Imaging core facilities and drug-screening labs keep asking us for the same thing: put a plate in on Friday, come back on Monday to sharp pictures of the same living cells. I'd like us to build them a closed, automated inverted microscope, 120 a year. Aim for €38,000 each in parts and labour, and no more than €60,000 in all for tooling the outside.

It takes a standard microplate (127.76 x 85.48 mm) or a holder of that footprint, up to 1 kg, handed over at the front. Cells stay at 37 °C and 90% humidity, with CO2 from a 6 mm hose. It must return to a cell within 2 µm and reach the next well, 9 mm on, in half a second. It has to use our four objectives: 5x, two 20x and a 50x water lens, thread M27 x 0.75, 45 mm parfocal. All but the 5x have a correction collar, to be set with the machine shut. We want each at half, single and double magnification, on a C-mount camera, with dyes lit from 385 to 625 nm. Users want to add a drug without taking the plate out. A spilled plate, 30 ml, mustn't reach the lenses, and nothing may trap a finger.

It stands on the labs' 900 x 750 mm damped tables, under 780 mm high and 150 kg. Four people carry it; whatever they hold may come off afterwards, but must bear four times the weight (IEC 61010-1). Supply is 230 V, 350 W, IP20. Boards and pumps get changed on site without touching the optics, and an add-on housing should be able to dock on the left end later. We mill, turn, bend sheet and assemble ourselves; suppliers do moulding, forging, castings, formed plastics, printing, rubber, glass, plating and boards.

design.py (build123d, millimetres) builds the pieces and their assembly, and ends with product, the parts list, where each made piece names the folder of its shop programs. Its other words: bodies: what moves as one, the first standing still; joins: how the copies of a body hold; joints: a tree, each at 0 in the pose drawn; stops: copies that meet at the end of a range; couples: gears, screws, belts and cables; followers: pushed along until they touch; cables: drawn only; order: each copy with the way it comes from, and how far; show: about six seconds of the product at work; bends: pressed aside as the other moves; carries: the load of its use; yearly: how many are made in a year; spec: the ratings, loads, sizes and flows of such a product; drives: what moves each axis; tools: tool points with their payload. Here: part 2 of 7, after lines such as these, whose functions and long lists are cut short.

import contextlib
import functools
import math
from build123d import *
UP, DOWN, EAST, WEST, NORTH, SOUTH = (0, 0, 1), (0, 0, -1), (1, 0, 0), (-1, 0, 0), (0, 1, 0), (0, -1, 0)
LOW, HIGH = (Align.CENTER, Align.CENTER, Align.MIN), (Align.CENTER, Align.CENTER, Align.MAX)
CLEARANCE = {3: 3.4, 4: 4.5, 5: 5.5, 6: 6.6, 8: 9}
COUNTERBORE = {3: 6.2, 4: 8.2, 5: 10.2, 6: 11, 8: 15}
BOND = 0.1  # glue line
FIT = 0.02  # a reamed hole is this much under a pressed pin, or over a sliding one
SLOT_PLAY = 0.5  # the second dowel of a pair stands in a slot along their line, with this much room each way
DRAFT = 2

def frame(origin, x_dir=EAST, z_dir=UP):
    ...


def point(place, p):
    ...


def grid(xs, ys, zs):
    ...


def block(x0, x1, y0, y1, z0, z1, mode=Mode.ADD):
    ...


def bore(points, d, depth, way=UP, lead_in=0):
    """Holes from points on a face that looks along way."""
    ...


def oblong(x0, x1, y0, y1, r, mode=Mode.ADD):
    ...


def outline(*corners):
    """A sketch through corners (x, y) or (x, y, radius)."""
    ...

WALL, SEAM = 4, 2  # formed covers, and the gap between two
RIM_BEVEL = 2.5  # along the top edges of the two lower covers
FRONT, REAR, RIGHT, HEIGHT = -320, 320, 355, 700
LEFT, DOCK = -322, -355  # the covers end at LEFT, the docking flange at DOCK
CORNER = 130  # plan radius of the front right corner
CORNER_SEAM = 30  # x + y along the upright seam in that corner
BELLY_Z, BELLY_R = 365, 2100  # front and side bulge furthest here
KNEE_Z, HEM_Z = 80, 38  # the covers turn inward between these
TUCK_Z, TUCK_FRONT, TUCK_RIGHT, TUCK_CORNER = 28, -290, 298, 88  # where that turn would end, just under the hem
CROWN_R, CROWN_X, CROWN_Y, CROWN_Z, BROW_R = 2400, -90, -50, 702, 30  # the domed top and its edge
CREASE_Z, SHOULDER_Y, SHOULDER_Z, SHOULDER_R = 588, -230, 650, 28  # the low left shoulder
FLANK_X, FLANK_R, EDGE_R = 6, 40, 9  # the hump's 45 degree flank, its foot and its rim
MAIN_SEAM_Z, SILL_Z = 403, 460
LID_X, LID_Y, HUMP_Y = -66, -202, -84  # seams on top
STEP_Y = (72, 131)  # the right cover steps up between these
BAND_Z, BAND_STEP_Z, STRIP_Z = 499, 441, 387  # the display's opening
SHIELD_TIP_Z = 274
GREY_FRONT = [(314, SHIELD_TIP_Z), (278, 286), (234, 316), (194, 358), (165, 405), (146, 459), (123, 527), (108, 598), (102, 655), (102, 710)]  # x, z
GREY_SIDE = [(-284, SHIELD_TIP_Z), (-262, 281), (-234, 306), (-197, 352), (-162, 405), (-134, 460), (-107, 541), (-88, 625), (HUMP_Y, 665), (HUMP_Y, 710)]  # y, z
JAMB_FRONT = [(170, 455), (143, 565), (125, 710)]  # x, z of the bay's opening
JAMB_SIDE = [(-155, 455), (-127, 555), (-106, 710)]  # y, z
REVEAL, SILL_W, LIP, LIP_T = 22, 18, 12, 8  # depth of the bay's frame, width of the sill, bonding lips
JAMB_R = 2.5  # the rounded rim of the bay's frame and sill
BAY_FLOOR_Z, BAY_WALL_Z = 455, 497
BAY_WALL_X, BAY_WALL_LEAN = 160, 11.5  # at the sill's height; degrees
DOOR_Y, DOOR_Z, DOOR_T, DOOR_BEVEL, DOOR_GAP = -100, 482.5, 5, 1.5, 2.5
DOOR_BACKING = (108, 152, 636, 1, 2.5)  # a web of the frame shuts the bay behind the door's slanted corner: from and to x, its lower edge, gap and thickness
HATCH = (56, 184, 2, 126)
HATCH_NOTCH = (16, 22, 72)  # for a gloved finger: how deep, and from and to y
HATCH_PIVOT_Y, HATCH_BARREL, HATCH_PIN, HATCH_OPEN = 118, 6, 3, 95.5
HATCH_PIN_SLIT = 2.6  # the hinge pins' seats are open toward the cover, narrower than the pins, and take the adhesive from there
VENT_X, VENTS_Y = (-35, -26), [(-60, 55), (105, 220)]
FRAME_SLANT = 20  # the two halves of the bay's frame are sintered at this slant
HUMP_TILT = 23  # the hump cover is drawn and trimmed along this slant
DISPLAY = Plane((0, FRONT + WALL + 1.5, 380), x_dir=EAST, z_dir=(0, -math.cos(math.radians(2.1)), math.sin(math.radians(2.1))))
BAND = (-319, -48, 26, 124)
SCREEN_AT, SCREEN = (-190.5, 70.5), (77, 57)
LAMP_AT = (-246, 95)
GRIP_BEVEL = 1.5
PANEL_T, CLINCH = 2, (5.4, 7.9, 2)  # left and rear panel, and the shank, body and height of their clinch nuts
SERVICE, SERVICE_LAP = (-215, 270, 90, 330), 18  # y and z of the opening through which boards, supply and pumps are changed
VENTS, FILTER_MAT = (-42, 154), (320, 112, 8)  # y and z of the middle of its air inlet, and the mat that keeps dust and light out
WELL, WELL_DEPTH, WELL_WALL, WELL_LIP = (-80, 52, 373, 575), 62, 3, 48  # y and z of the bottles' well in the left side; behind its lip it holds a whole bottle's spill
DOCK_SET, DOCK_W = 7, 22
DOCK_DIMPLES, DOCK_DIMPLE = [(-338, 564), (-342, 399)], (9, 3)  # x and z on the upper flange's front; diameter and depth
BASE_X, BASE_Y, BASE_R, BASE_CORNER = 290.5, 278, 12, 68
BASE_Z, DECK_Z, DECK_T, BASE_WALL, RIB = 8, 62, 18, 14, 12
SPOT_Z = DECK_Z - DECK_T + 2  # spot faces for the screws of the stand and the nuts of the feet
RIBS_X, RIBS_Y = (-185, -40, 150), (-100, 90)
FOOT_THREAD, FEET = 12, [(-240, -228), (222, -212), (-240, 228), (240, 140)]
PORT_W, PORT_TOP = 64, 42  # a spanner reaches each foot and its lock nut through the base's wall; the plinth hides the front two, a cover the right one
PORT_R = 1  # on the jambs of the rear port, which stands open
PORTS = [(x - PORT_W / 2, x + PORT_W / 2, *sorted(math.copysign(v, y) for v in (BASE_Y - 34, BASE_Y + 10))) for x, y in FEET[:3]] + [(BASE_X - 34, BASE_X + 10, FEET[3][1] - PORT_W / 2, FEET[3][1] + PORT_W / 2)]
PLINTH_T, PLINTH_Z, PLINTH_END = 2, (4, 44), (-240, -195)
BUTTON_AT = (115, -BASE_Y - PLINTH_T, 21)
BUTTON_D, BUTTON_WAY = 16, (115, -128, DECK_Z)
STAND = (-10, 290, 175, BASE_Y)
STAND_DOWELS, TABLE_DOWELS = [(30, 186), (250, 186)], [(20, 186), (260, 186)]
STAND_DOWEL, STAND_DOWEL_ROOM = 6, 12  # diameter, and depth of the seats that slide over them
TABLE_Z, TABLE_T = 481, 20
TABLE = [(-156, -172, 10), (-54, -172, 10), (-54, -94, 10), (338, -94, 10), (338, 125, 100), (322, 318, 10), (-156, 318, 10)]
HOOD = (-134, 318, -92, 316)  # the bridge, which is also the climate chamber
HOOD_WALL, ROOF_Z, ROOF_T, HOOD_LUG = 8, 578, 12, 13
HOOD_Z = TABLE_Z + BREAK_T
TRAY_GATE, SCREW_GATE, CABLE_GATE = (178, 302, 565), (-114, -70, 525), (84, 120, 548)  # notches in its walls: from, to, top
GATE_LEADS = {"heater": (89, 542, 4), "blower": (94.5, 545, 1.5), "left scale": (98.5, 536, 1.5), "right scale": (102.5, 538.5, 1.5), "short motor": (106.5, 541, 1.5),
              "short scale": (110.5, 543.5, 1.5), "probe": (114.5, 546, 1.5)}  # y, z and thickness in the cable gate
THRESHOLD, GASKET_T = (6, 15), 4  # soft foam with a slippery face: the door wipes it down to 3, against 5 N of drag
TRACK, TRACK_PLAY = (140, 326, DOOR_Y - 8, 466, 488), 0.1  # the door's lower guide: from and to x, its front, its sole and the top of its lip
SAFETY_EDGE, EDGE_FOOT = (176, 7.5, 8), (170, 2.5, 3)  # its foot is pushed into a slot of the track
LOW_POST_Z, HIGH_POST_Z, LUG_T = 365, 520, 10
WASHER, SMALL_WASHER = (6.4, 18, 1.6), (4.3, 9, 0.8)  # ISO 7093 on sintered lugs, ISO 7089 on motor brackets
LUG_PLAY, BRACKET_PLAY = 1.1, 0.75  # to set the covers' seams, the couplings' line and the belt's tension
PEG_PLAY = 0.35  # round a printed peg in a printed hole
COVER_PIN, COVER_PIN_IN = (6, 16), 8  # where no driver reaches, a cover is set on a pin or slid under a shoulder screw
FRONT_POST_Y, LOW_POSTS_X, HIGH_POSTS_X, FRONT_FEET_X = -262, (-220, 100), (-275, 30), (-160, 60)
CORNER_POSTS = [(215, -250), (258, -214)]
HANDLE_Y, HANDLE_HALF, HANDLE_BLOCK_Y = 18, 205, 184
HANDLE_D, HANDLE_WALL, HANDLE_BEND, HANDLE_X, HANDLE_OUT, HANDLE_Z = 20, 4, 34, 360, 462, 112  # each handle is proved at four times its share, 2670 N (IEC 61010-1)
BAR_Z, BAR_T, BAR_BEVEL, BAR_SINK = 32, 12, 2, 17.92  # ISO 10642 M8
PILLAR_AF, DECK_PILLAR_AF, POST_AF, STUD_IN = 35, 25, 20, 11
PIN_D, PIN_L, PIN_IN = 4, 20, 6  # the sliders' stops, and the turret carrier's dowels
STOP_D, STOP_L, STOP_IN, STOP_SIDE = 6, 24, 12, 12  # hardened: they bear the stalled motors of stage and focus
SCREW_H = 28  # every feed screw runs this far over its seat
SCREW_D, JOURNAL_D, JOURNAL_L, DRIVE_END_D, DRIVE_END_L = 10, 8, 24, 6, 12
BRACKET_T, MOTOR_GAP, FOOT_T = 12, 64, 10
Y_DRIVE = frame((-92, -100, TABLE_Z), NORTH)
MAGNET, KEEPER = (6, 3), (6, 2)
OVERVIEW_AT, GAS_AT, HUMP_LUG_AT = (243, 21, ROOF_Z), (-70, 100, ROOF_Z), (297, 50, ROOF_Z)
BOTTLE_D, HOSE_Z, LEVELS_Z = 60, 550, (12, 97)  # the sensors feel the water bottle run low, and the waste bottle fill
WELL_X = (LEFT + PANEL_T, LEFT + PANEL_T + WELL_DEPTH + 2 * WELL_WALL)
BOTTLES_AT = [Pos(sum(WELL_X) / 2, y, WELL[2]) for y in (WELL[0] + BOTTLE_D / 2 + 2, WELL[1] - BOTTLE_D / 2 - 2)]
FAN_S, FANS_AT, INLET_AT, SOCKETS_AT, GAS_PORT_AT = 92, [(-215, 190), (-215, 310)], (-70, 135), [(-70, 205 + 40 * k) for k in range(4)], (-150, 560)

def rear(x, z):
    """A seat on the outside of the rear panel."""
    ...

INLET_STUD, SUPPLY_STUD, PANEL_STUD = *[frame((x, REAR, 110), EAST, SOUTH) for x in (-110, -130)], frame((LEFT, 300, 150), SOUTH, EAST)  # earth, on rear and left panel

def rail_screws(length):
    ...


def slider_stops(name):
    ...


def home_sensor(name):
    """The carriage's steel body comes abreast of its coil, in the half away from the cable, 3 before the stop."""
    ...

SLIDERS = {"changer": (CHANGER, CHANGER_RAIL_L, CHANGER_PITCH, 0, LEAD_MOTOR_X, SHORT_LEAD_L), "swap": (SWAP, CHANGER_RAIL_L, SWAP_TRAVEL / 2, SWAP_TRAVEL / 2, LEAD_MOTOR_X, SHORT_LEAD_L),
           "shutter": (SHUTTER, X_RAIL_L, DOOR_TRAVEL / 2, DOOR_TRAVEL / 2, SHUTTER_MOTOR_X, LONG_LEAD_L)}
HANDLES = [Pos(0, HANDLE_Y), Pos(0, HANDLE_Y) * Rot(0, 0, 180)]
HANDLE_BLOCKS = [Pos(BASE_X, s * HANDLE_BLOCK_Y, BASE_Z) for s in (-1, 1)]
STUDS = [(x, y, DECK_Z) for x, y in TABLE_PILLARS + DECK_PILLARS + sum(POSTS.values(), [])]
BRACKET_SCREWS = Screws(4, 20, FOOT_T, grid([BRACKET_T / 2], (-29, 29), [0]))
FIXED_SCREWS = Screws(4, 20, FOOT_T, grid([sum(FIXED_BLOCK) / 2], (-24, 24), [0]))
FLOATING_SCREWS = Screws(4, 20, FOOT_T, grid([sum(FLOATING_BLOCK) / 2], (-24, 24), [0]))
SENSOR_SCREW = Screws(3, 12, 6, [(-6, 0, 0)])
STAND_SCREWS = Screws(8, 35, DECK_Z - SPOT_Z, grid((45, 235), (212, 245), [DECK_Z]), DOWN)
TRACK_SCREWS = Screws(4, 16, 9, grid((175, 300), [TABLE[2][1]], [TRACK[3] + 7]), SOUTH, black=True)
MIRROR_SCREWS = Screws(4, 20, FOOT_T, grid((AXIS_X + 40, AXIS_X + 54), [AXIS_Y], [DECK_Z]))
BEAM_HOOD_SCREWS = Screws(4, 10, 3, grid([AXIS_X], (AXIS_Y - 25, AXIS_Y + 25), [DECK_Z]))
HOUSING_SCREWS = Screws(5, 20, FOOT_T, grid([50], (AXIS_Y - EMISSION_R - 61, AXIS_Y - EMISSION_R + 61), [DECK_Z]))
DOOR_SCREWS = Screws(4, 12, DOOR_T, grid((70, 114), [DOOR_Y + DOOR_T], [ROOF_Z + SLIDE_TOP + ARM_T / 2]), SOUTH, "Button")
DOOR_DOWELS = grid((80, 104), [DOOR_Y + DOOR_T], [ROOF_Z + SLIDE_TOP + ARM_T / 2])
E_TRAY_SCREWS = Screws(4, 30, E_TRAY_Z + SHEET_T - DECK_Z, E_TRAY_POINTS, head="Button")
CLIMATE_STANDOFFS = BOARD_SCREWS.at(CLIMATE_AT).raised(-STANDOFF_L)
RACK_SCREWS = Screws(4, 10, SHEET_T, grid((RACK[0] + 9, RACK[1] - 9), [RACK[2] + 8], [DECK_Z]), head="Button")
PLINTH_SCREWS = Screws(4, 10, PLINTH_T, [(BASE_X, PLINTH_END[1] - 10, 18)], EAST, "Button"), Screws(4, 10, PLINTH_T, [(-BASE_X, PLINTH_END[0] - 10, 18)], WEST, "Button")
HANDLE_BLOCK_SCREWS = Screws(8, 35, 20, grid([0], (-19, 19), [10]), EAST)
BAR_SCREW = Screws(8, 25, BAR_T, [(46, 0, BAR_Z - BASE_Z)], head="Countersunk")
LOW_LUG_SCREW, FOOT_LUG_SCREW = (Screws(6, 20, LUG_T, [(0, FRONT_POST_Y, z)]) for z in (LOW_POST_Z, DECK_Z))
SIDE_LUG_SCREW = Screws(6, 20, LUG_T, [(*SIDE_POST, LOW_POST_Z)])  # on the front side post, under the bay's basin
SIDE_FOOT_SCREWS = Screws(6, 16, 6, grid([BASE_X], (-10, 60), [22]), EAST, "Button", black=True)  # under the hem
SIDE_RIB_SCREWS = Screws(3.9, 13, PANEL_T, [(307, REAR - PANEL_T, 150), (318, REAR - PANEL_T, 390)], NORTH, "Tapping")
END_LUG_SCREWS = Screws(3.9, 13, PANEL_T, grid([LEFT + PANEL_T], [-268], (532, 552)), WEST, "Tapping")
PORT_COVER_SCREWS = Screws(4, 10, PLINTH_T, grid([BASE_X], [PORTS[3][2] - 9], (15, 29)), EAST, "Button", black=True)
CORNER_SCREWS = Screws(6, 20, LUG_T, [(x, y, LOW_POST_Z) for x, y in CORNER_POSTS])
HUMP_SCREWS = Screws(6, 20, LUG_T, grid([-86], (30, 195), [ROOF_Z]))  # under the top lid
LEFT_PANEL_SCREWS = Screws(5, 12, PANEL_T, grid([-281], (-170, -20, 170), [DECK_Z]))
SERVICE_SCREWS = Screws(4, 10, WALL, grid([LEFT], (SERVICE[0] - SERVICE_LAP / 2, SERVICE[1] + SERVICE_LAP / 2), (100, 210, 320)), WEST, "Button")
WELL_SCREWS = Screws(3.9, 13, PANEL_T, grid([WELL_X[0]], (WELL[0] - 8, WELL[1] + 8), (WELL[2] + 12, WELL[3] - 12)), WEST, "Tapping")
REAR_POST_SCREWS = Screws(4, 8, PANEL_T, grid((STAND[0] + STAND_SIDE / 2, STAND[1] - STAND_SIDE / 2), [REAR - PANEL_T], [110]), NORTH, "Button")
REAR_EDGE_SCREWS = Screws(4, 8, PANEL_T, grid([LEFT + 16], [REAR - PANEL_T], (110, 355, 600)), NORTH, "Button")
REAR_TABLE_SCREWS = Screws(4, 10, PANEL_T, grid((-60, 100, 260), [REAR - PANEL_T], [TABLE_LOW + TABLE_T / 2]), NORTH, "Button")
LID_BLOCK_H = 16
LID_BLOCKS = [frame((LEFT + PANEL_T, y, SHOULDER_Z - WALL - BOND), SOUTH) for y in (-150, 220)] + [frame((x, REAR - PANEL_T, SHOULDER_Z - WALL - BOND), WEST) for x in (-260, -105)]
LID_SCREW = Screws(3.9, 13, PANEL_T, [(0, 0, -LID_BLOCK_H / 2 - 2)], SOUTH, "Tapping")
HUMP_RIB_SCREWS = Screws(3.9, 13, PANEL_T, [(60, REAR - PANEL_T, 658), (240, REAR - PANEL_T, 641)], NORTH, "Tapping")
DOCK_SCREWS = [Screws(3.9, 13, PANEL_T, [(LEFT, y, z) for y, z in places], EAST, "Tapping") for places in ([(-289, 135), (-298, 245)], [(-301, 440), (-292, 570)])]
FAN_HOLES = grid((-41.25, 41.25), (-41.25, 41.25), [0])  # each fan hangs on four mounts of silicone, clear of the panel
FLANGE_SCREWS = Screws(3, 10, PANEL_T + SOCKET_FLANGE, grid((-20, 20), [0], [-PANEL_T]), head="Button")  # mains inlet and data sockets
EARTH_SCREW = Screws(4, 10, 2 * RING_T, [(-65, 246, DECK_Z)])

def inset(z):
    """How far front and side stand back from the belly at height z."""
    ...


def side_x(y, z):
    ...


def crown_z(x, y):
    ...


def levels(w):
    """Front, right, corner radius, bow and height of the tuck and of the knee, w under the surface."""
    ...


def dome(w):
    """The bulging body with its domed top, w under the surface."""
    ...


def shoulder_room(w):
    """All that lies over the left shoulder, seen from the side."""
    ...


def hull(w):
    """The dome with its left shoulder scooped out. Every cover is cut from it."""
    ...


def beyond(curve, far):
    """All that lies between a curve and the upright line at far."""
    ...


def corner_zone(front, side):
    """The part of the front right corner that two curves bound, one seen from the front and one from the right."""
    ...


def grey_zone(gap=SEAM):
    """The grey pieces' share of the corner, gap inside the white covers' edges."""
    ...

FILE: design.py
def corner_seam():
    """Where the covers' inner faces meet the corner's seam, from under the hem to over the shield's tip."""
    found = []
    for front, right, r, _, z in [*levels(WALL), *((FRONT + WALL + inset(z), RIGHT - WALL - inset(z), CORNER - WALL - inset(z), 0, z) for z in (190, 300))]:
        cx, cy = right - r, front + r
        off = (CORNER_SEAM - cx - cy) / 2
        out = math.sqrt(r * r / 2 - off * off)
        found.append((cx + off + out, cy + off - out, z))
    return found


def seen(plane, p, r=0):
    q = plane.to_local_coords(Vector(p))
    return (q.X, q.Y, r) if r else (q.X, q.Y)


def on_front(x, z):
    return x, FRONT + inset(z), z


# Each formed cover is drawn over its tool and trimmed along one way: the z of its plane.
FRONT_PULL, SIDE_PULL = Plane.XZ, Plane.YZ
BROW_PULL = Plane((0, 0, 0), x_dir=EAST, z_dir=(0, -1, 1))
HUMP_ENDS = [Vector(side_x(y, SILL_Z + 1), y, SILL_Z + 1) for y in (GREY_SIDE[5][0], REAR)]
HUMP_ACROSS = Vector(math.cos(math.radians(HUMP_TILT)), 0, -math.sin(math.radians(HUMP_TILT)))
HUMP_PULL = Plane(HUMP_ENDS[1], x_dir=HUMP_ACROSS, z_dir=HUMP_ACROSS.cross(HUMP_ENDS[1] - HUMP_ENDS[0]))


def lower_trim(seam, rest):
    with BuildSketch() as trim:
        with BuildLine():
            Line(seam[0], seam[1])
            ThreePointArc(*seam[1:])
            Polyline(seam[3], (seam[3][0], HEIGHT), (rest, HEIGHT), (rest, TUCK_Z), seam[0])
        make_face()
    return trim.sketch


def lower_front_trim():
    with BuildSketch() as trim:
        add(outline((LEFT + 18, HEM_Z), (RIGHT, HEM_Z), (RIGHT, MAIN_SEAM_Z), (-62, MAIN_SEAM_Z), (-53, STRIP_Z, 3.5), (-240, STRIP_Z, 30), (-271, BAND_STEP_Z, 20), (LEFT, BAND_STEP_Z), (LEFT, KNEE_Z + 5)))
        add(lower_trim([(x - SEAM / 4, z) for x, _, z in corner_seam()], DOCK), mode=Mode.INTERSECT)
        add(beyond(GREY_FRONT, RIGHT + 30), mode=Mode.SUBTRACT)
    return trim.sketch


def right_trim():
    with BuildSketch() as trim:
        add(outline((FRONT, HEM_Z), (REAR, HEM_Z), (REAR, SILL_Z - SEAM), (STEP_Y[1], SILL_Z - SEAM, 15), (STEP_Y[0], MAIN_SEAM_Z, 40), (FRONT, MAIN_SEAM_Z)))
        add(lower_trim([(y + SEAM / 4, z) for _, y, z in corner_seam()], REAR + 30), mode=Mode.INTERSECT)
        add(beyond(GREY_SIDE, FRONT - 30), mode=Mode.SUBTRACT)
    return trim.sketch


def upper_front_trim():
    low, back, lid_back, top_x = MAIN_SEAM_Z + SEAM + WALL, HUMP_Y - 1 - WALL, LID_Y - 1 - WALL, GREY_FRONT[-1][0]
    edge = [seen(BROW_PULL, on_front(x, z)) for x, z in GREY_FRONT[4:-1]] + [seen(BROW_PULL, (top_x, y, crown_z(top_x, y))) for y in (-240, -160, back + 10)]
    with BuildSketch() as trim:
        add(outline(*[seen(BROW_PULL, p, r) for p, r in [
            (on_front(LEFT, BAND_Z), 0), (on_front(-112, BAND_Z), 35), (on_front(-59, low), 0), (on_front(200, low), 0), ((200, back, crown_z(200, back) + 3), 0), ((FLANK_X + 2, back, crown_z(FLANK_X, back)), 0),
            ((FLANK_X - 48, back, SHOULDER_Z), 30), ((LID_X, back, SHOULDER_Z), 0), ((LID_X, lid_back, SHOULDER_Z), 4), ((LEFT, lid_back, SHOULDER_Z), 0)]]))
        add(beyond(edge, RIGHT), mode=Mode.SUBTRACT)
    return trim.sketch


def hump_trim():
    left = seen(HUMP_PULL, (LID_X, 0, SHOULDER_Z))[0]
    edge = [seen(HUMP_PULL, (side_x(y, z), y, z)) for y, z in GREY_SIDE[4:8]] + [seen(HUMP_PULL, (x, HUMP_Y, crown_z(x, HUMP_Y))) for x in (305, 240)]
    front = seen(HUMP_PULL, (LID_X, HUMP_Y, SHOULDER_Z))[1]
    with BuildSketch() as trim:
        with BuildLine():
            Spline(*edge[:5])
            Polyline(edge[4], edge[5], seen(HUMP_PULL, (0, HUMP_Y, crown_z(0, HUMP_Y))), (left, front), (left, 0), (edge[0][0], 0), edge[0])
        make_face()
        add(outline(*[seen(HUMP_PULL, (HATCH[i], HATCH[j], crown_z(HATCH[i], HATCH[j])), r) for i, j, r in ((0, 2, 14), (1, 2, 14), (1, 3, 3.5), (0, 3, 3.5))]), mode=Mode.SUBTRACT)
        for y0, y1 in VENTS_Y:
            add(outline(*[seen(HUMP_PULL, (x, y, HEIGHT + x - FLANK_X), 2.1) for x, y in ((VENT_X[0], y0), (VENT_X[1], y0), (VENT_X[1], y1), (VENT_X[0], y1))]), mode=Mode.SUBTRACT)
    return trim.sketch


def drawn_on(plane, shape):
    """A piece that stands aslant in the product, about its own axes."""
    with BuildPart() as piece:
        add(shape.transform_shape(plane.forward_transform))
    return piece.part


def cover(pull, trim, near, far, bevelled=None):
    """The skin inside a trim line, between near and far along the pull, as it lies on its tool. bevelled picks edges by their middles."""
    with BuildPart() as shell:
        extrude(pull.offset(near) * trim, amount=far - near, dir=pull.z_dir)
        add(hull(0), mode=Mode.INTERSECT)
        add(hull(WALL), mode=Mode.SUBTRACT)
        if bevelled:
            chamfer([e for e in shell.edges() if bevelled(*e.position_at(0.5))], RIM_BEVEL)
    return drawn_on(pull, shell.part)


def make_lower_front_cover():
    return cover(FRONT_PULL, lower_front_trim(), 200, 400, lambda x, y, z: z > STRIP_Z - 1 and abs(y - on_front(x, z)[1]) < 0.05)


def make_right_cover():
    return cover(SIDE_PULL, right_trim(), 240, 400, lambda x, y, z: z > MAIN_SEAM_Z - 1 and abs(x - side_x(y, z)) < 0.05)


def make_upper_front_cover():
    return cover(BROW_PULL, upper_front_trim(), 480, 800)


def make_hump_cover():
    return cover(HUMP_PULL, hump_trim(), 0, 300)


def make_top_lid():
    with BuildPart() as lid:
        with BuildSketch(Plane.XY.offset(SHOULDER_Z - WALL)):
            oblong(LEFT, LID_X - SEAM - 1.5, LID_Y, REAR, 4)
        extrude(amount=WALL)
    return lid.part


def make_lid_ledge():
    with BuildPart() as ledge:
        with BuildSketch(Plane.XY.offset(SHOULDER_Z - WALL - BOND)):
            oblong(LEFT + 25, LID_X - 15, LID_Y - 16, LID_Y + 14, 4)
        extrude(amount=-WALL)
    return ledge.part


def make_lid_block():
    with BuildPart() as piece:
        block(-15, 15, 0, 20, -LID_BLOCK_H, 0)
        fillet(piece.edges().filter_by(Axis.Z).group_by(Axis.Y)[-1], 4)
        LID_SCREW.tap()
    return piece.part


@functools.cache
def bay_frame():
    """The grey frame round the bay, with the lips by which it is bonded behind the covers."""
    with BuildPart() as lips:
        add(grey_zone(-LIP))
        add(dome(WALL + BOND), mode=Mode.INTERSECT)
        add(dome(LIP_T), mode=Mode.SUBTRACT)
        block(0, RIGHT, FRONT, 0, 0, SILL_Z + 8, Mode.SUBTRACT)
        add(corner_zone(JAMB_FRONT, JAMB_SIDE), mode=Mode.SUBTRACT)
    with BuildPart() as opened:
        add(dome(0))
        add(corner_zone(JAMB_FRONT, JAMB_SIDE), mode=Mode.SUBTRACT)
        fillet([e for e in opened.edges(Select.NEW) if e.center().Z > SILL_Z], JAMB_R)
    with BuildPart() as door_way:
        block(0, RIGHT, DOOR_Y - 1, 0, SILL_Z, HEIGHT)
        add(dome(LIP_T), mode=Mode.INTERSECT)
    with BuildPart() as ring:
        add(grey_zone())
        block(0, RIGHT + 30, FRONT - 30, 0, 0, SILL_Z + 1, Mode.SUBTRACT)
        add(opened.part, mode=Mode.INTERSECT)
        add(dome(REVEAL), mode=Mode.SUBTRACT)
        add(door_way.part, mode=Mode.SUBTRACT)
        add(lips.part)
    return ring.part


FRONT_FRAME, REAR_FRAME = Plane.XY.rotated((-FRAME_SLANT, 0, 0)), Plane.XY.rotated((0, FRAME_SLANT, 0))


def make_bay_front_frame():
    with BuildPart() as piece:
        add(bay_frame())
        block(0, 200, FRONT - 10, JAMB_SIDE[2][0] - 4.5, SILL_Z, HEIGHT, Mode.INTERSECT)
    return drawn_on(FRONT_FRAME, piece.part)


def make_bay_rear_frame():
    x0, x1, low, gap, t = DOOR_BACKING
    with BuildPart() as backing:
        block(x0, x1, DOOR_Y + DOOR_T + gap, DOOR_Y + DOOR_T + gap + t, low, HEIGHT)
        add(dome(WALL), mode=Mode.INTERSECT)
    with BuildPart() as piece:
        add(bay_frame())
        add(backing.part)
        block(0, 200, FRONT - 10, JAMB_SIDE[2][0] - 4, SILL_Z, HEIGHT, Mode.SUBTRACT)
        block(0, GREY_FRONT[-1][0] + SEAM, -200, 0, SILL_Z, HEIGHT, Mode.SUBTRACT)
    return drawn_on(REAR_FRAME, piece.part)


# The bay's left wall: x runs to the rear, y up the wall, z into the bay.
BAY_WALL = Plane((BAY_WALL_X, 0, SILL_Z), x_dir=NORTH, z_dir=(math.cos(math.radians(BAY_WALL_LEAN)), 0, math.sin(math.radians(BAY_WALL_LEAN))))
READER_WINDOW = [(-278, 188, 5), (-278, 146, 2), (-206, 192, 2)]
READER, READER_TILT, READER_TURN = (22, 12, 14), 60, 12  # it looks down through the window, at the left side of a plate on the tray
READER_PAD = (2.5, 12)  # the holder bears on its side from and to this far behind its face
READER_SEAT = BAY_WALL.location * Location((-262, 190, -3 - BOND), (0, 0, READER_TURN))
READER_IN_SEAT = Location((0, 0, -5.5), (READER_TILT, 0, 0))
READER_AT = READER_SEAT * READER_IN_SEAT


def make_bay_wall():
    under_frame = section(drawn_on(BAY_WALL, dome(REVEAL + BOND)), Plane.XY)
    with BuildPart() as wall:
        with BuildSketch():
            oblong(FRONT, DOOR_Y - DOOR_GAP, 39, 260, 1)
            add(under_frame, mode=Mode.INTERSECT)
            add(outline(*READER_WINDOW), mode=Mode.SUBTRACT)
        extrude(amount=3, dir=DOWN)
        with BuildSketch():  # the seam under the reader's hood
            SlotCenterPoint((-221, 165.7), (-299, 115.7), 2.1)
        extrude(amount=1, dir=DOWN, mode=Mode.SUBTRACT)
    return wall.part


def make_reader_window():
    with BuildPart() as pane:
        with BuildSketch():
            add(outline(*READER_WINDOW))
            offset(amount=-BOND)
        extrude(amount=-2)
    return pane.part


def make_reader_holder():
    front, back = (point(READER_IN_SEAT, (0, READER[1] / 2 + BOND, -z))[1:] for z in READER_PAD)
    with BuildPart() as wedge:
        extrude(Plane.YZ * outline((front[0], 0), front, back, (back[0], 0)), amount=READER[0] / 2 - 3, both=True)
    return wedge.part


def make_door_post():
    with BuildPart() as post:
        with BuildSketch():
            add(outline((0, 39), (9, 37.5), (9, 210), (0, 212)))
        extrude(amount=3)
    return post.part


DOOR_POST_AT = BAY_WALL.location * frame((DOOR_Y - DOOR_GAP, 0, BOND), UP, WEST)


def make_shield():
    with BuildPart() as room:
        add(dome(WALL))
        block(0, RIGHT, FRONT, 0, LOW_POST_Z, LOW_POST_Z + LUG_T / 2, Mode.SUBTRACT)  # the web that stands on two posts
    with BuildPart() as shield:
        block(0, RIGHT + 30, FRONT - 30, 0, SHIELD_TIP_Z - 10, MAIN_SEAM_Z)
        add(dome(0), mode=Mode.INTERSECT)
        fillet([e for e in shield.edges().group_by(Axis.Z)[-1] if e.center().X > 1 and e.center().Y < -1], JAMB_R)
        add(grey_zone(), mode=Mode.INTERSECT)
        add(room.part, mode=Mode.SUBTRACT)
        CORNER_SCREWS.clear(play=LUG_PLAY)
    return shield.part


def make_sill():
    web = BAY_FLOOR_Z - 3
    with BuildPart() as under:
        block(0, RIGHT, FRONT, 0, MAIN_SEAM_Z, web - WALL)
        add(dome(WALL), mode=Mode.INTERSECT)
    with BuildPart() as over:
        block(0, RIGHT, FRONT, 0, web, SILL_Z + 5)
        add(dome(SILL_W), mode=Mode.INTERSECT)
    with BuildPart() as sill:
        block(0, RIGHT + 30, FRONT - 30, 0, MAIN_SEAM_Z + SEAM + 1, SILL_Z)
        add(dome(0), mode=Mode.INTERSECT)
        fillet([e for e in sill.edges().group_by(Axis.Z)[-1] if e.center().X > 1 and e.center().Y < -1], JAMB_R)
        add(grey_zone(), mode=Mode.INTERSECT)
        add([under.part, over.part], mode=Mode.SUBTRACT)
        with Locations(*CORNER_SCREWS.raised(LUG_T / 2)):  # two hollow legs
            Cylinder(14, web - LOW_POST_Z - LUG_T / 2, align=LOW)
        CORNER_SCREWS.clear(play=LUG_PLAY)
        bore(CORNER_SCREWS.raised(web - LOW_POST_Z), WASHER[1] + 2 * LUG_PLAY, web - LOW_POST_Z - LUG_T)
    return sill.part


def make_basin():
    with BuildPart() as basin:
        block(100, RIGHT, FRONT, DOOR_Y + 3, BAY_FLOOR_Z - 3, BAY_WALL_Z)
        split(bisect_by=BAY_WALL.offset(-3))
        add(dome(REVEAL + 0.5), mode=Mode.INTERSECT)
        with BuildPart(mode=Mode.SUBTRACT) as hollow:
            block(100, RIGHT + 20, FRONT - 20, DOOR_Y - 1, BAY_FLOOR_Z, BAY_WALL_Z + 20)
            split(bisect_by=BAY_WALL)
            fillet([e for e in hollow.edges() if e.center().Z < BAY_WALL_Z + 19 and e.center().X < RIGHT + 19 and e.center().Y > FRONT - 19], 5)
        block(100, RIGHT, TRACK[2] - 0.5, 0, TRACK[3] - 0.5, BAY_WALL_Z, Mode.SUBTRACT)  # the door's track stands over the rear wall
        with Locations(*[(x, y, BAY_FLOOR_Z - 3) for x, y in CORNER_POSTS]):  # two pegs in the sill's legs: the basin lifts off their screws
            Cylinder(WASHER[1] / 2 + LUG_PLAY - PEG_PLAY, 4, align=HIGH)
    return basin.part


def make_side_infill():
    low, top = MAIN_SEAM_Z + SEAM, SILL_Z - SEAM
    with BuildPart() as lip:
        extrude(SIDE_PULL.offset(240) * outline((-150, low - LIP - SEAM), (STEP_Y[0] + 6, low - LIP - SEAM, 40), (STEP_Y[1] + 18, top), (-120, top)), amount=160, dir=EAST)
        add(dome(WALL + BOND), mode=Mode.INTERSECT)
    with BuildPart() as infill:
        extrude(SIDE_PULL.offset(240) * outline((-200, low), (STEP_Y[0] - 1, low, 38), (STEP_Y[1] - 5, top), (-200, top)), amount=160, dir=EAST)
        extrude(SIDE_PULL * beyond(GREY_SIDE, FRONT - 30), amount=400, dir=EAST, mode=Mode.SUBTRACT)
        add(dome(SEAM), mode=Mode.INTERSECT)
        add(lip.part)
        add(dome(LIP_T), mode=Mode.SUBTRACT)
    return infill.part


HATCH_X = (HATCH[0] + 1.5, HATCH[1] - 3)
HATCH_PIVOT = [Vector(x, HATCH_PIVOT_Y, crown_z(x, HATCH_PIVOT_Y) - HATCH_BARREL - 0.1) for x in HATCH_X]
HATCH_AXIS = (HATCH_PIVOT[1] - HATCH_PIVOT[0]).normalized()
HATCH_PINS = [Plane(p + HATCH_AXIS * way * 13, z_dir=HATCH_AXIS * -way).location for p, way in zip(HATCH_PIVOT, (-1, 1))]
HATCH_SENSOR = frame((sum(HATCH_X) / 2, HATCH[2] + 2, round(crown_z(sum(HATCH_X) / 2, HATCH[2])) - 11), EAST, DOWN)
HATCH_MAGNET = Pos(0, 12, -2) * Pos(HATCH_SENSOR.position)


def make_hatch():
    with BuildPart() as hatch:
        extrude(Plane.XY.offset(SHOULDER_Z) * outline((HATCH_X[0], HATCH[2] + 1.5, 13), (HATCH_X[1], HATCH[2] + 1.5, 13), (HATCH_X[1], HATCH_PIVOT_Y), (HATCH_X[0], HATCH_PIVOT_Y)), amount=60, dir=UP)
        add(dome(0), mode=Mode.INTERSECT)
        add(dome(WALL + BOND), mode=Mode.SUBTRACT)
        with Locations(HATCH_MAGNET):  # a boss for the magnet that the sensor feels
            Cylinder(MAGNET[0] / 2 + 1.6, 10.5, align=LOW)
        bore([HATCH_MAGNET.position], MAGNET[0] + 4 * BOND, MAGNET[1], DOWN)
        with Locations(Plane(HATCH_PIVOT[0] + HATCH_AXIS, z_dir=HATCH_AXIS).location):
            Cylinder(HATCH_BARREL, (HATCH_PIVOT[1] - HATCH_PIVOT[0]).length - 2, align=LOW)
        with Locations(*HATCH_PINS):
            Cylinder(HATCH_PIN / 2 + 0.15, 26, align=LOW, mode=Mode.SUBTRACT)
        with BuildSketch(Plane.XY.offset(SHOULDER_Z)):  # finger notch
            oblong(HATCH_X[0] - 8, HATCH_X[0] + HATCH_NOTCH[0], *HATCH_NOTCH[1:], 7)
        extrude(amount=60, mode=Mode.SUBTRACT)
    return hatch.part


def make_hatch_frame():
    deep, y0, y1 = HATCH_NOTCH
    floor = round(crown_z(HATCH_X[0], y0)) - 18
    with BuildPart() as well:  # under the finger notch
        block(HATCH_X[0] - 4, HATCH_X[0] + deep + 12, y0 - 2, y1 + 2, floor - 2, HEIGHT)
        block(HATCH_X[0] - 1, HATCH_X[0] + deep + 10, y0, y1, floor, HEIGHT, Mode.SUBTRACT)
        add(dome(WALL + 1), mode=Mode.INTERSECT)
    with BuildPart() as piece:
        with BuildSketch(Plane.XY.offset(SHOULDER_Z)):
            oblong(HATCH[0] - 14, HATCH[1] + 14, HATCH[2] - 14, HATCH[3] + 14, 10)
        extrude(amount=60)
        add(dome(LIP_T), mode=Mode.SUBTRACT)
        with Locations(*HATCH_PINS):  # ears for the hinge pins
            Box(14, 14, 11.5, align=LOW)
        with Locations(HATCH_SENSOR):
            Box(24, 12, 6, align=HIGH)
        add(dome(WALL + BOND), mode=Mode.INTERSECT)
        with BuildSketch(Plane.XY.offset(SHOULDER_Z)):
            oblong(HATCH_X[0] - 1, HATCH_X[1] + 0.5, HATCH[2] + 8, HATCH[3] + 1, 3)
        extrude(amount=60, mode=Mode.SUBTRACT)
        add(well.part)
        with Locations(*HATCH_PINS):
            Cylinder(HATCH_PIN / 2 + BOND, 28, mode=Mode.SUBTRACT)
        with Locations(*[frame(seat.position, NORTH, HATCH_AXIS) for seat in HATCH_PINS]):
            Box(HATCH_PIN_SLIT, HATCH_BARREL, 28, align=(Align.CENTER, Align.MIN, Align.CENTER), mode=Mode.SUBTRACT)
    return piece.part


def make_hump_rib():
    with BuildPart() as rib:
        block(30, 280, REAR - PANEL_T - 16, REAR - PANEL_T, 600, HEIGHT)
        add(dome(WALL + BOND), mode=Mode.INTERSECT)
        add(dome(26), mode=Mode.SUBTRACT)
        HUMP_RIB_SCREWS.tap()
    return rib.part


HUMP_FRAME, HUMP_RAIL, HUMP_BEAM, HUMP_WEB = (-70, 238), (-88, -52, 636), (-14, -2, 666), 10  # from and to y; from and to x, and the underside
HUMP_STILTS, HUMP_LEG_AT, HUMP_LEG = (-8, 150), (190, -60), 12


def make_hump_frame():  # carries the hump's left edge, its crest and the top lid on the bridge
    (front, back), (left, right, under), (x0, x1, low) = HUMP_FRAME, HUMP_RAIL, HUMP_BEAM
    with BuildPart() as piece:
        block(left, right, front, back, under, HEIGHT)
        block(x0, x1, front, back, low, HEIGHT)
        for y in (front, sum(HUMP_FRAME) / 2 - HUMP_WEB, back - HUMP_WEB):  # before, between and behind the vents
            block(right, x1, y, y + HUMP_WEB, under, HEIGHT)
        block(x1, HATCH[0] + 40, front, front + HUMP_WEB, low + 4, HEIGHT)
        for y in HUMP_STILTS:
            block(x0, x1, y - HUMP_LEG / 2, y + HUMP_LEG / 2, ROOF_Z, HEIGHT)
        add(hull(WALL + BOND), mode=Mode.INTERSECT)
        block(left, LID_X - 6, front, back, under, SHOULDER_Z - WALL)
        with Locations(*HUMP_SCREWS.points):  # two hollow legs
            Cylinder(14, SHOULDER_Z - WALL - ROOF_Z, align=LOW)
        HUMP_SCREWS.clear(play=LUG_PLAY)
        bore(HUMP_SCREWS.raised(SHOULDER_Z - ROOF_Z), WASHER[1] + 2 * LUG_PLAY, SHOULDER_Z - ROOF_Z - LUG_T)
    return piece.part


def make_hump_leg():  # stands on the bridge behind the door
    x, y = HUMP_LEG_AT
    with BuildPart() as leg:
        block(x - 40, x + 40, y - HUMP_LEG / 2, y + HUMP_LEG / 2, SHOULDER_Z, HEIGHT)
        add(dome(WALL + 14), mode=Mode.SUBTRACT)
        block(x - HUMP_LEG / 2, x + HUMP_LEG / 2, y - HUMP_LEG / 2, y + HUMP_LEG / 2, ROOF_Z, HEIGHT)
        add(dome(WALL + BOND), mode=Mode.INTERSECT)
    return leg.part


def make_hump_ledge():  # laps the seam between brow and hump, which holds the brow down by it
    with BuildPart() as ledge:
        with BuildSketch(Plane.XY.offset(SHOULDER_Z)):
            oblong(18, 86, HUMP_Y - 28, HUMP_Y + 12, 4)
        extrude(amount=HEIGHT - SHOULDER_Z)
        add(dome(WALL + 2 * BOND), mode=Mode.INTERSECT)
        add(dome(LIP_T), mode=Mode.SUBTRACT)
    return ledge.part


def make_side_rib():
    with BuildPart() as rib:
        block(BASE_X, RIGHT, REAR - PANEL_T - 16, REAR - PANEL_T, 130, 410)
        add(dome(WALL + BOND), mode=Mode.INTERSECT)
        add(dome(22), mode=Mode.SUBTRACT)
        SIDE_RIB_SCREWS.tap()
    return rib.part


def eye(d, run=0):
    """A round hole, or a slot that runs from it along x."""
    with BuildSketch() as hole:
        SlotCenterPoint((run / 2, 0), (0, 0), d) if run else Circle(d / 2)
    return hole.sketch


def lug(at, way, low, high, hole):
    """A bracket that is bonded to a cover's inside between low and high, and held in its hole. way leads from there to the cover."""
    with BuildPart() as piece:
        with Locations(frame((*at[:2], 0), way)):
            block(-10, 100, -15, 15, low, high)
        add(dome(WALL + 8), mode=Mode.SUBTRACT)
        with Locations(frame(at, way)):
            block(-10, 100, -15, 15, 0, LUG_T)
        add(dome(WALL + BOND), mode=Mode.INTERSECT)
        extrude(Plane(at) * hole, amount=LUG_T, mode=Mode.SUBTRACT)
    return piece.part


LUG_HOLE, PIN_HOLE, FORK = LOW_LUG_SCREW.d + 2 * LUG_PLAY, COVER_PIN[0] + 0.6, 4.3


def make_front_lug():
    return lug(LOW_LUG_SCREW.points[0], SOUTH, LOW_POST_Z - 35, LOW_POST_Z + 5, eye(LUG_HOLE))


def make_front_foot_lug():
    return lug(FOOT_LUG_SCREW.points[0], SOUTH, DECK_Z + 5, DECK_Z + 55, eye(LUG_HOLE))


def make_upper_lug():  # its cover comes down aslant onto the pins
    return lug((0, FRONT_POST_Y, HIGH_POST_Z), SOUTH, HIGH_POST_Z + 5, HIGH_POST_Z + 50, eye(PIN_HOLE, 5))


def make_side_lug():  # a fork: its cover is drawn off to the right
    return lug(SIDE_LUG_SCREW.points[0], EAST, LOW_POST_Z - 35, LOW_POST_Z + 5, outline((-11, -7), (-6, -FORK), (FORK, -FORK, 4), (FORK, FORK, 4), (-6, FORK), (-11, 7)))


def make_hump_lug():
    return lug(HUMP_LUG_AT, EAST, ROOF_Z + 5, ROOF_Z + 45, eye(PIN_HOLE))


def make_side_foot_lug():  # its two tabs reach down under the hem, to the base's side
    (_, y0, _), (_, y1, _) = SIDE_FOOT_SCREWS.points
    with BuildPart() as piece:
        block(BASE_X, RIGHT, y0 - 11, y1 + 11, HEM_Z + 4, DECK_Z + 6)
        add(dome(WALL + BOND), mode=Mode.INTERSECT)
        for y in (y0, y1):
            block(BASE_X, BASE_X + SIDE_FOOT_SCREWS.grip, y - 11, y + 11, BASE_Z + 3, HEM_Z + 6)
        SIDE_FOOT_SCREWS.clear()
    return piece.part

def make_end_lug():  # the left panel's screws hold the upper front cover by it
    (x, y, z0), (_, _, z1) = END_LUG_SCREWS.points
    with BuildPart() as piece:
        block(x, x + 24, FRONT, y + 9, z0 - 8, z1 + 8)
        add(dome(WALL + BOND), mode=Mode.INTERSECT)
        END_LUG_SCREWS.tap()
    return piece.part


def make_display_band():
    with BuildPart() as band:
        with BuildSketch():
            oblong(*BAND, 2)
            with Locations(SCREEN_AT):
                Rectangle(*SCREEN, mode=Mode.SUBTRACT)
            with Locations(LAMP_AT):
                Circle(3.5, mode=Mode.SUBTRACT)
        extrude(amount=-3)
    return band.part


def make_display_strip():
    with BuildPart() as strip:
        with BuildSketch():
            oblong(-262, BAND[1], 0, BAND[2] - 0.5, 2)
        extrude(amount=-3)
        with BuildSketch():  # the grip
            add(outline((-226, 10, 6), (-149, 10, 3), (-149, 23.5, 3), (-241, 23.5, 2)))
        extrude(amount=5)
        chamfer(strip.edges().group_by(Axis.Z)[-1], GRIP_BEVEL)
    return strip.part


def make_display_carrier():
    with BuildPart() as carrier:
        with BuildSketch(DISPLAY.offset(-3 - BOND)):
            oblong(BAND[0] + 1, BAND[1] + 16, 0, BAND[3] + 14, 4)
            with Locations(SCREEN_AT):
                RectangleRounded(SCREEN[0] + 18, SCREEN[1] + 18, 2, mode=Mode.SUBTRACT)
            with Locations(LAMP_AT):
                Circle(5.5, mode=Mode.SUBTRACT)
        extrude(amount=-3)
        with BuildSketch(DISPLAY.offset(-3 - BOND)):  # the rim that is bonded to the cover
            oblong(BAND[0] + 1, BAND[1] + 16, 34, BAND[3] + 14, 4)
            oblong(BAND[0] - 5, BAND[1] + 1, 0, BAND[3] + 1, 2, Mode.SUBTRACT)
        extrude(amount=8)
        add(dome(WALL + BOND), mode=Mode.INTERSECT)
    return carrier.part


def left_section(w, low):
    """The body seen from the left, w under the surface, from the height low upward."""
    with BuildSketch() as section:
        with BuildLine():
            ThreePointArc(*[(FRONT + w + inset(z), z) for z in (low, BELLY_Z, HEIGHT)])
            Polyline((FRONT + w + inset(HEIGHT), HEIGHT), (REAR, HEIGHT), (REAR, low), (FRONT + w + inset(low), low))
        make_face()
        add(shoulder_room(w), mode=Mode.SUBTRACT)
    return section.sketch


def dock_flange(low, high, notches):
    """A length of the flange that the extension housing docks on; notches are (from z, to z, depth)."""
    with BuildPart() as piece:
        extrude(Plane.YZ.offset(DOCK) * left_section(DOCK_SET, 60), amount=LEFT - DOCK, dir=EAST)
        extrude(Plane.YZ.offset(DOCK) * left_section(DOCK_SET + DOCK_W, 40), amount=LEFT - DOCK, dir=EAST, mode=Mode.SUBTRACT)
        extrude(Plane.XZ.offset(-LID_Y - 18) * outline((LEFT, 62), (LEFT, SHOULDER_Z), (DOCK + 10, SHOULDER_Z), (DOCK, CREASE_Z - 10, 200), (DOCK, 215, 400), (DOCK + 17, 75, 20), (LEFT - 2, 62)), amount=160, dir=SOUTH, mode=Mode.INTERSECT)
        block(DOCK - 1, LEFT + 1, FRONT, 0, low, high, Mode.INTERSECT)
        for z0, z1, depth in notches:
            block(DOCK, DOCK + depth, FRONT, 0, z0, z1, Mode.SUBTRACT)
        DOCK_SCREWS[low > 100].tap()
    return piece.part


def make_lower_dock_flange():
    return dock_flange(62, STRIP_Z - 1, [(106, 116, 22), (207, 216, 22), (272, STRIP_Z, 12)])


def make_upper_dock_flange():
    with BuildPart() as piece:
        add(dock_flange(STRIP_Z, SHOULDER_Z, [(409, 418, 20), (468, 493, 11), (503, 508, 22)]))
        bore([(x, FRONT + inset(z), z) for x, z in DOCK_DIMPLES], DOCK_DIMPLE[0], DOCK_SET + DOCK_DIMPLE[1], SOUTH)
    return piece.part


# ---------------------------------------------------------------- plinth, handles and panels
def base_plan(grow=0):
    x, y, r = BASE_X + grow, BASE_Y + grow, max(BASE_R + grow, 8)
    return outline((-x, -y, r), (x, -y, BASE_CORNER + grow), (x, y, r), (-x, y, r))


def make_plinth():
    with BuildPart() as plinth:
        with BuildSketch(Plane.XY.offset(PLINTH_Z[0])):
            add(base_plan(PLINTH_T))
            add(base_plan(), mode=Mode.SUBTRACT)
            add(outline((-RIGHT, FRONT), (RIGHT, FRONT), (RIGHT, PLINTH_END[1]), (-RIGHT / 2, PLINTH_END[1]), (-RIGHT / 2, PLINTH_END[0]), (-RIGHT, PLINTH_END[0])), mode=Mode.INTERSECT)
        extrude(amount=PLINTH_Z[1] - PLINTH_Z[0])
        bore([BUTTON_AT], BUTTON_D + 0.2, PLINTH_T, SOUTH)
        for screws in PLINTH_SCREWS:
            screws.clear()
    return plinth.part


def make_port_cover():
    with BuildPart() as plate:
        with BuildSketch(Plane.YZ.offset(BASE_X)):
            oblong(PORTS[3][2] - 18, PORTS[3][3] + 1, BASE_Z, PORT_TOP + 2, 2)
        extrude(amount=PLINTH_T)
        PORT_COVER_SCREWS.clear()
    return plate.part


def make_handle_block():
    with BuildPart() as piece:
        extrude(outline((0, -28), (20, -28, 2), (20, -9, 3), (56, -9, 4), (56, 9, 4), (20, 9, 3), (20, 28, 2), (0, 28)), amount=BAR_Z - BASE_Z)
        HANDLE_BLOCK_SCREWS.clear()
        BAR_SCREW.tap()
    return piece.part


def handle_bar_blank():
    end, ear = HANDLE_HALF + 17, BASE_X + 27
    with BuildPart() as bar:
        with BuildSketch(Plane.XY.offset(BAR_Z)) as plan_view:
            with BuildLine():
                ThreePointArc((HANDLE_X + 16, -end), (HANDLE_X + 24, 0), (HANDLE_X + 16, end))
                Polyline((HANDLE_X + 16, end), (HANDLE_X - 16, end), (ear, HANDLE_BLOCK_Y + 10), (ear, HANDLE_BLOCK_Y - 13), (HANDLE_X - 12, HANDLE_BLOCK_Y - 24))
                ThreePointArc((HANDLE_X - 12, HANDLE_BLOCK_Y - 24), (HANDLE_X - 3, 0), (HANDLE_X - 12, 24 - HANDLE_BLOCK_Y))
                Polyline((HANDLE_X - 12, 24 - HANDLE_BLOCK_Y), (ear, 13 - HANDLE_BLOCK_Y), (ear, -HANDLE_BLOCK_Y - 10), (HANDLE_X - 16, -end), (HANDLE_X + 16, -end))
            make_face()
            corners = plan_view.vertices()
            fillet([v for v in corners if abs(v.Y) < end - 1], 10)
            fillet([v for v in plan_view.vertices() if abs(v.Y) > end - 1], 17)
        extrude(amount=BAR_T, dir=UP)
        bore(grid([HANDLE_X], (-HANDLE_HALF, HANDLE_HALF), [BAR_Z + BAR_T]), HANDLE_D + 0.4, BAR_T)
        BAR_SCREW.at(*HANDLE_BLOCKS).clear()
    return bar.part


def rims(part, axis):
    """The outer edges of a plate's two faces."""
    faces = part.faces().filter_by(GeomType.PLANE).sort_by(axis)
    return faces[0].outer_wire().edges() + faces[-1].outer_wire().edges()


def make_handle_bar():
    with BuildPart() as bar:
        add(handle_bar_blank())
        chamfer(rims(bar, Axis.Z), BAR_BEVEL)
        bore(BAR_SCREW.at(*HANDLE_BLOCKS).raised(BAR_T), CLEARANCE[8], BAR_T, lead_in=(BAR_SINK - CLEARANCE[8]) / 2)
    return bar.part


HANDLE_PATH = [(x, s * HANDLE_HALF, z) for s in (-1, 1) for x, z in [(HANDLE_X, BAR_Z), (HANDLE_X, HANDLE_Z), (HANDLE_OUT, HANDLE_Z)][::-s]]


def make_handle_tube():
    with BuildPart() as tube:
        with BuildLine():
            FilletPolyline(*HANDLE_PATH, radius=HANDLE_BEND)
        with BuildSketch(Plane(HANDLE_PATH[0])):
            Circle(HANDLE_D / 2)
            Circle(HANDLE_D / 2 - HANDLE_WALL, mode=Mode.SUBTRACT)
        sweep()
    return tube.part


def flange(heel, along, outward, rise, length, t):
    """A flange with its bend, radius t. heel is where the outer faces would meet, outward leads off the sheet, rise up the flange."""
    with BuildSketch() as section:
        with Locations((-2 * t, 2 * t)):
            Circle(2 * t)
            Circle(t, mode=Mode.SUBTRACT)
            Rectangle(2 * t, 2 * t, align=(Align.MIN, Align.MAX), mode=Mode.INTERSECT)
        with Locations((-t, 2 * t)):
            Rectangle(t, length - 2 * t, align=Align.MIN)
    extrude(Plane(heel, x_dir=outward, z_dir=Vector(outward).cross(Vector(rise))) * section.sketch, dir=Vector(along).normalized(), amount=Vector(along).length)


def vent_slots(xs, zs, length):
    with Locations(*[(x, z) for x in xs for z in zs]):
        SlotOverall(length, 5, mode=Mode.SUBTRACT)


def make_left_panel():
    low, back = DECK_Z + 2 * PANEL_T, REAR - 3 * PANEL_T
    with BuildPart() as panel:
        with BuildSketch(Plane.YZ.offset(LEFT)):
            add(left_section(WALL + 0.5, low))
            add(outline((FRONT, 0), (back, 0), (back, HEIGHT), (FRONT, HEIGHT)), mode=Mode.INTERSECT)
            oblong(*SERVICE, 12, Mode.SUBTRACT)
            oblong(*WELL[:2], WELL[2] + WELL_LIP - 2, WELL[3], 6, Mode.SUBTRACT)
        extrude(amount=PANEL_T, dir=EAST)
        flange((LEFT, -235, DECK_Z), (0, 485, 0), DOWN, EAST, 48, PANEL_T)
        flange((LEFT, REAR - PANEL_T, low + 14), (0, 0, 540), NORTH, EAST, 26, PANEL_T)
        LEFT_PANEL_SCREWS.clear()
        REAR_EDGE_SCREWS.clinch()
        SERVICE_SCREWS.clinch()
        bore([PANEL_STUD.position], 4, PANEL_T, WEST)
        bore(CLIMATE_STANDOFFS, 4.2, PANEL_T, WEST)
        for screws in (*DOCK_SCREWS, WELL_SCREWS, END_LUG_SCREWS, LID_SCREW.at(*LID_BLOCKS[:2])):
            screws.clear()
    return panel.part


def make_service_cover():
    y0, y1, z0, z1 = SERVICE
    with BuildPart() as panel:
        with BuildSketch(Plane.YZ.offset(LEFT)):
            oblong(y0 - SERVICE_LAP, y1 + SERVICE_LAP, z0 - SERVICE_LAP / 2, z1 + SERVICE_LAP / 2, 8)
            vent_slots([VENTS[0] + 80 * (k - 1.5) for k in range(4)], range(VENTS[1] - 48, VENTS[1] + 49, 12), 64)  # the fans draw their air in here
        extrude(amount=WALL, dir=WEST)
        SERVICE_SCREWS.clear()
    return panel.part


def make_bottle_well():  # closed toward the electronics
    (x0, x1), (y0, y1, z0, z1), wall = WELL_X, WELL, WELL_WALL
    with BuildPart() as well:
        with BuildSketch(Plane.XY.offset(z0 - wall)):
            oblong(x0 - 10, x1, y0 - wall, y1 + wall, 9)
            oblong(x0 - 10, x0 + 15, y0 - 13, y1 + 13, 3)
        extrude(amount=z1 - z0 + 2 * wall)
        block(x0 - 10, x0, FRONT, REAR, 0, HEIGHT, Mode.SUBTRACT)
        with BuildSketch(Plane.XY.offset(z0)):
            oblong(x0 + wall, x1 - wall, y0, y1, 6)
        extrude(amount=z1 - z0, mode=Mode.SUBTRACT)
        block(x0, x0 + 12, y0, y1, z0 + WELL_LIP, z1, Mode.SUBTRACT)
        bore([(x1, seat.position.Y, HOSE_Z) for seat in BOTTLES_AT], 4.3, wall, EAST)
        WELL_SCREWS.tap()
    return well.part


def make_rear_panel():
    low, w = DECK_Z + 2 * PANEL_T, WALL + 0.8
    foot, brow = FLANK_X - HEIGHT + SHOULDER_Z + 0.5 * w, side_x(REAR, 632) - w
    crest = FLANK_X + 0.6 * w - HEIGHT + crown_z(foot, REAR)
    with BuildPart() as panel:
        with BuildSketch(Plane.XZ.offset(-REAR)) as back:
            with BuildLine():
                Polyline((side_x(REAR, KNEE_Z + 2) - w, KNEE_Z + 2), (side_x(REAR, KNEE_Z) - w - 9, low), (LEFT, low), (LEFT, SHOULDER_Z - w), (foot, SHOULDER_Z - w), (crest, crown_z(crest, REAR) - w))
                ThreePointArc(*[(x, crown_z(x, REAR) - w) for x in (crest, brow / 2, brow)])
                ThreePointArc((brow, crown_z(brow, REAR) - w), *[(side_x(REAR, z) - w, z) for z in (BELLY_Z, KNEE_Z + 2)])
            make_face()
            fillet(back.vertices().sort_by_distance((brow, HEIGHT, 0))[0], BROW_R - WALL)
            for x, z in FANS_AT:
                vent_slots((x - 17, x + 17), range(z - 32, z + 33, 8), 31)
            with Locations(INLET_AT):
                RectangleRounded(27.5, 47.5, 1, mode=Mode.SUBTRACT)
            with Locations(*SOCKETS_AT):
                RectangleRounded(24.5, 20.5, 1, mode=Mode.SUBTRACT)
        extrude(amount=PANEL_T, dir=SOUTH)
        flange((LEFT + 32, REAR, DECK_Z), (585, 0, 0), DOWN, SOUTH, 62, PANEL_T)
        block(STAND[0] - 6, RIGHT, 0, BASE_Y + 1, DECK_Z, low, Mode.SUBTRACT)
        for screws in (REAR_POST_SCREWS, REAR_EDGE_SCREWS, REAR_TABLE_SCREWS, HUMP_RIB_SCREWS, SIDE_RIB_SCREWS, LID_SCREW.at(*LID_BLOCKS[2:]), FLANGE_SCREWS.at(*[rear(*p) for p in (INLET_AT, *SOCKETS_AT)])):
            screws.clear()
        bore([point(rear(*at), p) for at in FANS_AT for p in FAN_HOLES], CLEARANCE[4], PANEL_T, NORTH)
        bore([INLET_STUD.position, SUPPLY_STUD.position], 4, PANEL_T, NORTH)
        bore([rear(*GAS_PORT_AT).position], 12.3, PANEL_T, NORTH)
    return panel.part


DOOR = [(62, 612, 3), (112, 612, 10), (140, DOOR_Z, 3), (337, DOOR_Z, 3), (331, 560, 400), (321, 649, 16), (250, 661.5, 400), (190, 668, 100), (143, 668, 10), (106, 634, 10), (62, 634, 3)]


def door_blank():
    with BuildPart() as door:
        extrude(Plane.XZ.offset(-DOOR_Y) * outline(*DOOR), amount=DOOR_T, dir=NORTH)
        DOOR_SCREWS.clear()
        bore(DOOR_DOWELS, PIN_D + FIT, DOOR_T, NORTH)
    return door.part


def make_door():  # its bevels ride up on the gasket, and lead it behind the jamb
    with BuildPart() as door:
        add(door_blank())
        chamfer(rims(door, Axis.Y), DOOR_BEVEL)
    return door.part


SAFETY_EDGE_AT = Pos(TRACK[1] - SAFETY_EDGE[0] / 2, TRACK[2] + SAFETY_EDGE[1] / 2, TRACK[4])  # a finger in the tray's window is drawn against it


def make_door_track():  # its lip holds the door's lower edge against the gasket
    x0, x1, front, sole, top = TRACK
    with BuildPart() as track:
        block(x0, x1, front, TABLE[2][1], sole, top)
        block(x0, x1, DOOR_Y - TRACK_PLAY, 0, DOOR_Z - 1, top, Mode.SUBTRACT)
        with BuildSketch(Plane(SAFETY_EDGE_AT)):
            SlotOverall(*EDGE_FOOT[:2])
        extrude(amount=-EDGE_FOOT[2], mode=Mode.SUBTRACT)
        TRACK_SCREWS.clear(TABLE[2][1] - front)
    return track.part


CHAMBER_FRONT = Plane.XZ.offset(-HOOD[2])
THRESHOLD_X = (TRAY_GATE[0] + 0.4, TRAY_GATE[1] - 0.4)


def make_door_gasket():  # drawn at its free thickness
    left, right, top = TRAY_GATE
    with BuildPart() as gasket:
        with BuildSketch(CHAMBER_FRONT):
            oblong(left - 8, right + 8, TABLE_Z + 1, top + 10, 5)
            oblong(left, right, TABLE_Z + THRESHOLD[1], top, 1, Mode.SUBTRACT)
        extrude(amount=GASKET_T)
    return gasket.part


def make_threshold():
    with BuildPart() as bar:
        block(*THRESHOLD_X, HOOD[2], HOOD[2] + THRESHOLD[0], TABLE_Z, TABLE_Z + THRESHOLD[1])
    return bar.part


def make_gate_cover():  # the chamber's gas leaves by its slot, past the feed screw
    left, right, top = SCREW_GATE
    with BuildPart() as plate:
        with BuildSketch(CHAMBER_FRONT):
            oblong(left - 8, right + 8, TABLE_Z, top + 8, 3)
            with Locations((Y_DRIVE.position.X, TABLE_Z)):
                SlotCenterToCenter(2 * SCREW_H, SCREW_D + 2, rotation=90, mode=Mode.SUBTRACT)
        extrude(amount=3)
    return plate.part


def make_cable_plug():
    front, back, top = CABLE_GATE
    with BuildPart() as plug:
        with BuildSketch(Plane.YZ.offset(HOOD[0] - 1)):
            oblong(front + BOND, back - BOND, HOOD_Z, top - BOND, 0.5)
            for y, z, d in GATE_LEADS.values():
                with Locations((y, top)):
                    SlotCenterToCenter(2 * (top - z), d + 0.2, rotation=90, mode=Mode.SUBTRACT)
        extrude(amount=10)
    return plug.part


# ---------------------------------------------------------------- the frame
def pins(points, way=UP, d=STOP_D, depth=STOP_IN):
    bore(points, d - FIT, depth, way)


def dowel_seats(points, d, depth, fit=FIT):
    """A reamed hole and a slot along their line in an underside, for two dowels that stand in the piece below."""
    with BuildSketch(Plane(points[1], x_dir=Vector(points[1]) - Vector(points[0]), z_dir=UP)) as slot:
        SlotCenterToCenter(2 * SLOT_PLAY, d + fit)
    extrude(slot.sketch, amount=depth, mode=Mode.SUBTRACT)
    bore(points[:1], d + fit, depth, DOWN)


def slider_seat(name):
    """The holes for one of the three sliders: rail, stop pins, motor bracket and home sensor."""
    seat, rail, _, _, motor, _ = SLIDERS[name]
    for screws in (rail_screws(rail).at(seat), BRACKET_SCREWS.at(seat * Pos(motor, 0)), SENSOR_SCREW.at(home_sensor(name))):
        screws.tap()
    pins(slider_stops(name), d=PIN_D, depth=PIN_IN)


def drive_seat(seat, length):
    """The holes for a ball screw's two bearing blocks and its motor bracket."""
    for screws in (FIXED_SCREWS.at(seat), FLOATING_SCREWS.at(seat * Pos(length, 0)), BRACKET_SCREWS.at(seat * Pos(-MOTOR_GAP, 0))):
        screws.tap()


def drafted(sketch, depth, way):
    """A hollow or a boss as the pattern leaves it."""
    with BuildPart() as body:
        for face in sketch.faces():
            extrude(face if face.normal_at().dot(Vector(way)) > 0 else -face, amount=depth, taper=DRAFT)
    return body.part


def base_bays(stock=0):
    with BuildSketch(Plane.XY.offset(BASE_Z - stock)) as bays:
        add(base_plan(-BASE_WALL))
        with Locations(*[(x, 0) for x in RIBS_X]):
            Rectangle(RIB, 2 * BASE_Y, mode=Mode.SUBTRACT)
        with Locations(*[(0, y) for y in RIBS_Y]):
            Rectangle(2 * BASE_X, RIB, mode=Mode.SUBTRACT)
        fillet([v for v in bays.vertices() if min(abs(v.X - x) for x in RIBS_X) < RIB or min(abs(v.Y - y) for y in RIBS_Y) < RIB], 8)
    with BuildPart() as hollow:
        add(drafted(bays.sketch, DECK_Z - DECK_T - BASE_Z + stock, UP))
        fillet(hollow.edges().group_by(Axis.Z)[-1], 4)
    return hollow.part


CAST_STOCK = 3


def make_base():
    with BuildPart() as base:
        extrude(Plane.XY.offset(BASE_Z) * base_plan(), amount=DECK_Z - BASE_Z)
        add(base_bays(CAST_STOCK), mode=Mode.SUBTRACT)
        under = DECK_Z - DECK_T
        bore([(x, y, DECK_Z) for x, y in FEET], FOOT_THREAD, DECK_T)
        bore([(x, y, under) for x, y in FEET], 26, SPOT_Z - under, DOWN)
        for port in PORTS:
            block(*port, BASE_Z, PORT_TOP, Mode.SUBTRACT)
        fillet([e for e in base.edges().filter_by(Axis.Z).group_by(Axis.Y)[-1] if e.center().Z < PORT_TOP and e.length < PORT_TOP], PORT_R)
        bore(STAND_SCREWS.raised(DECK_T), COUNTERBORE[8] + 3, SPOT_Z - under, DOWN)
        STAND_SCREWS.clear()
        pins([(x, y, DECK_Z) for x, y in STAND_DOWELS], d=STAND_DOWEL, depth=10)
        bore(STUDS, 8, STUD_IN + 2)
        bore([BUTTON_WAY], 12.5, DECK_T)
        bore([(BUTTON_AT[0], -BASE_Y, BUTTON_AT[2])], BUTTON_D + 4, BASE_WALL + 2, SOUTH)
        for screws in (MIRROR_SCREWS, BEAM_HOOD_SCREWS, HOUSING_SCREWS, E_TRAY_SCREWS, RACK_SCREWS, LEFT_PANEL_SCREWS, EARTH_SCREW, *PLINTH_SCREWS, PORT_COVER_SCREWS,
                       FOOT_LUG_SCREW.at(*[Pos(x, 0) for x in FRONT_FEET_X])):
            screws.tap()
        SIDE_FOOT_SCREWS.tap(BASE_WALL + 2)
        for side in HANDLES:
            HANDLE_BLOCK_SCREWS.at(*[side * seat for seat in HANDLE_BLOCKS]).tap(BASE_WALL + 2)
    return base.part
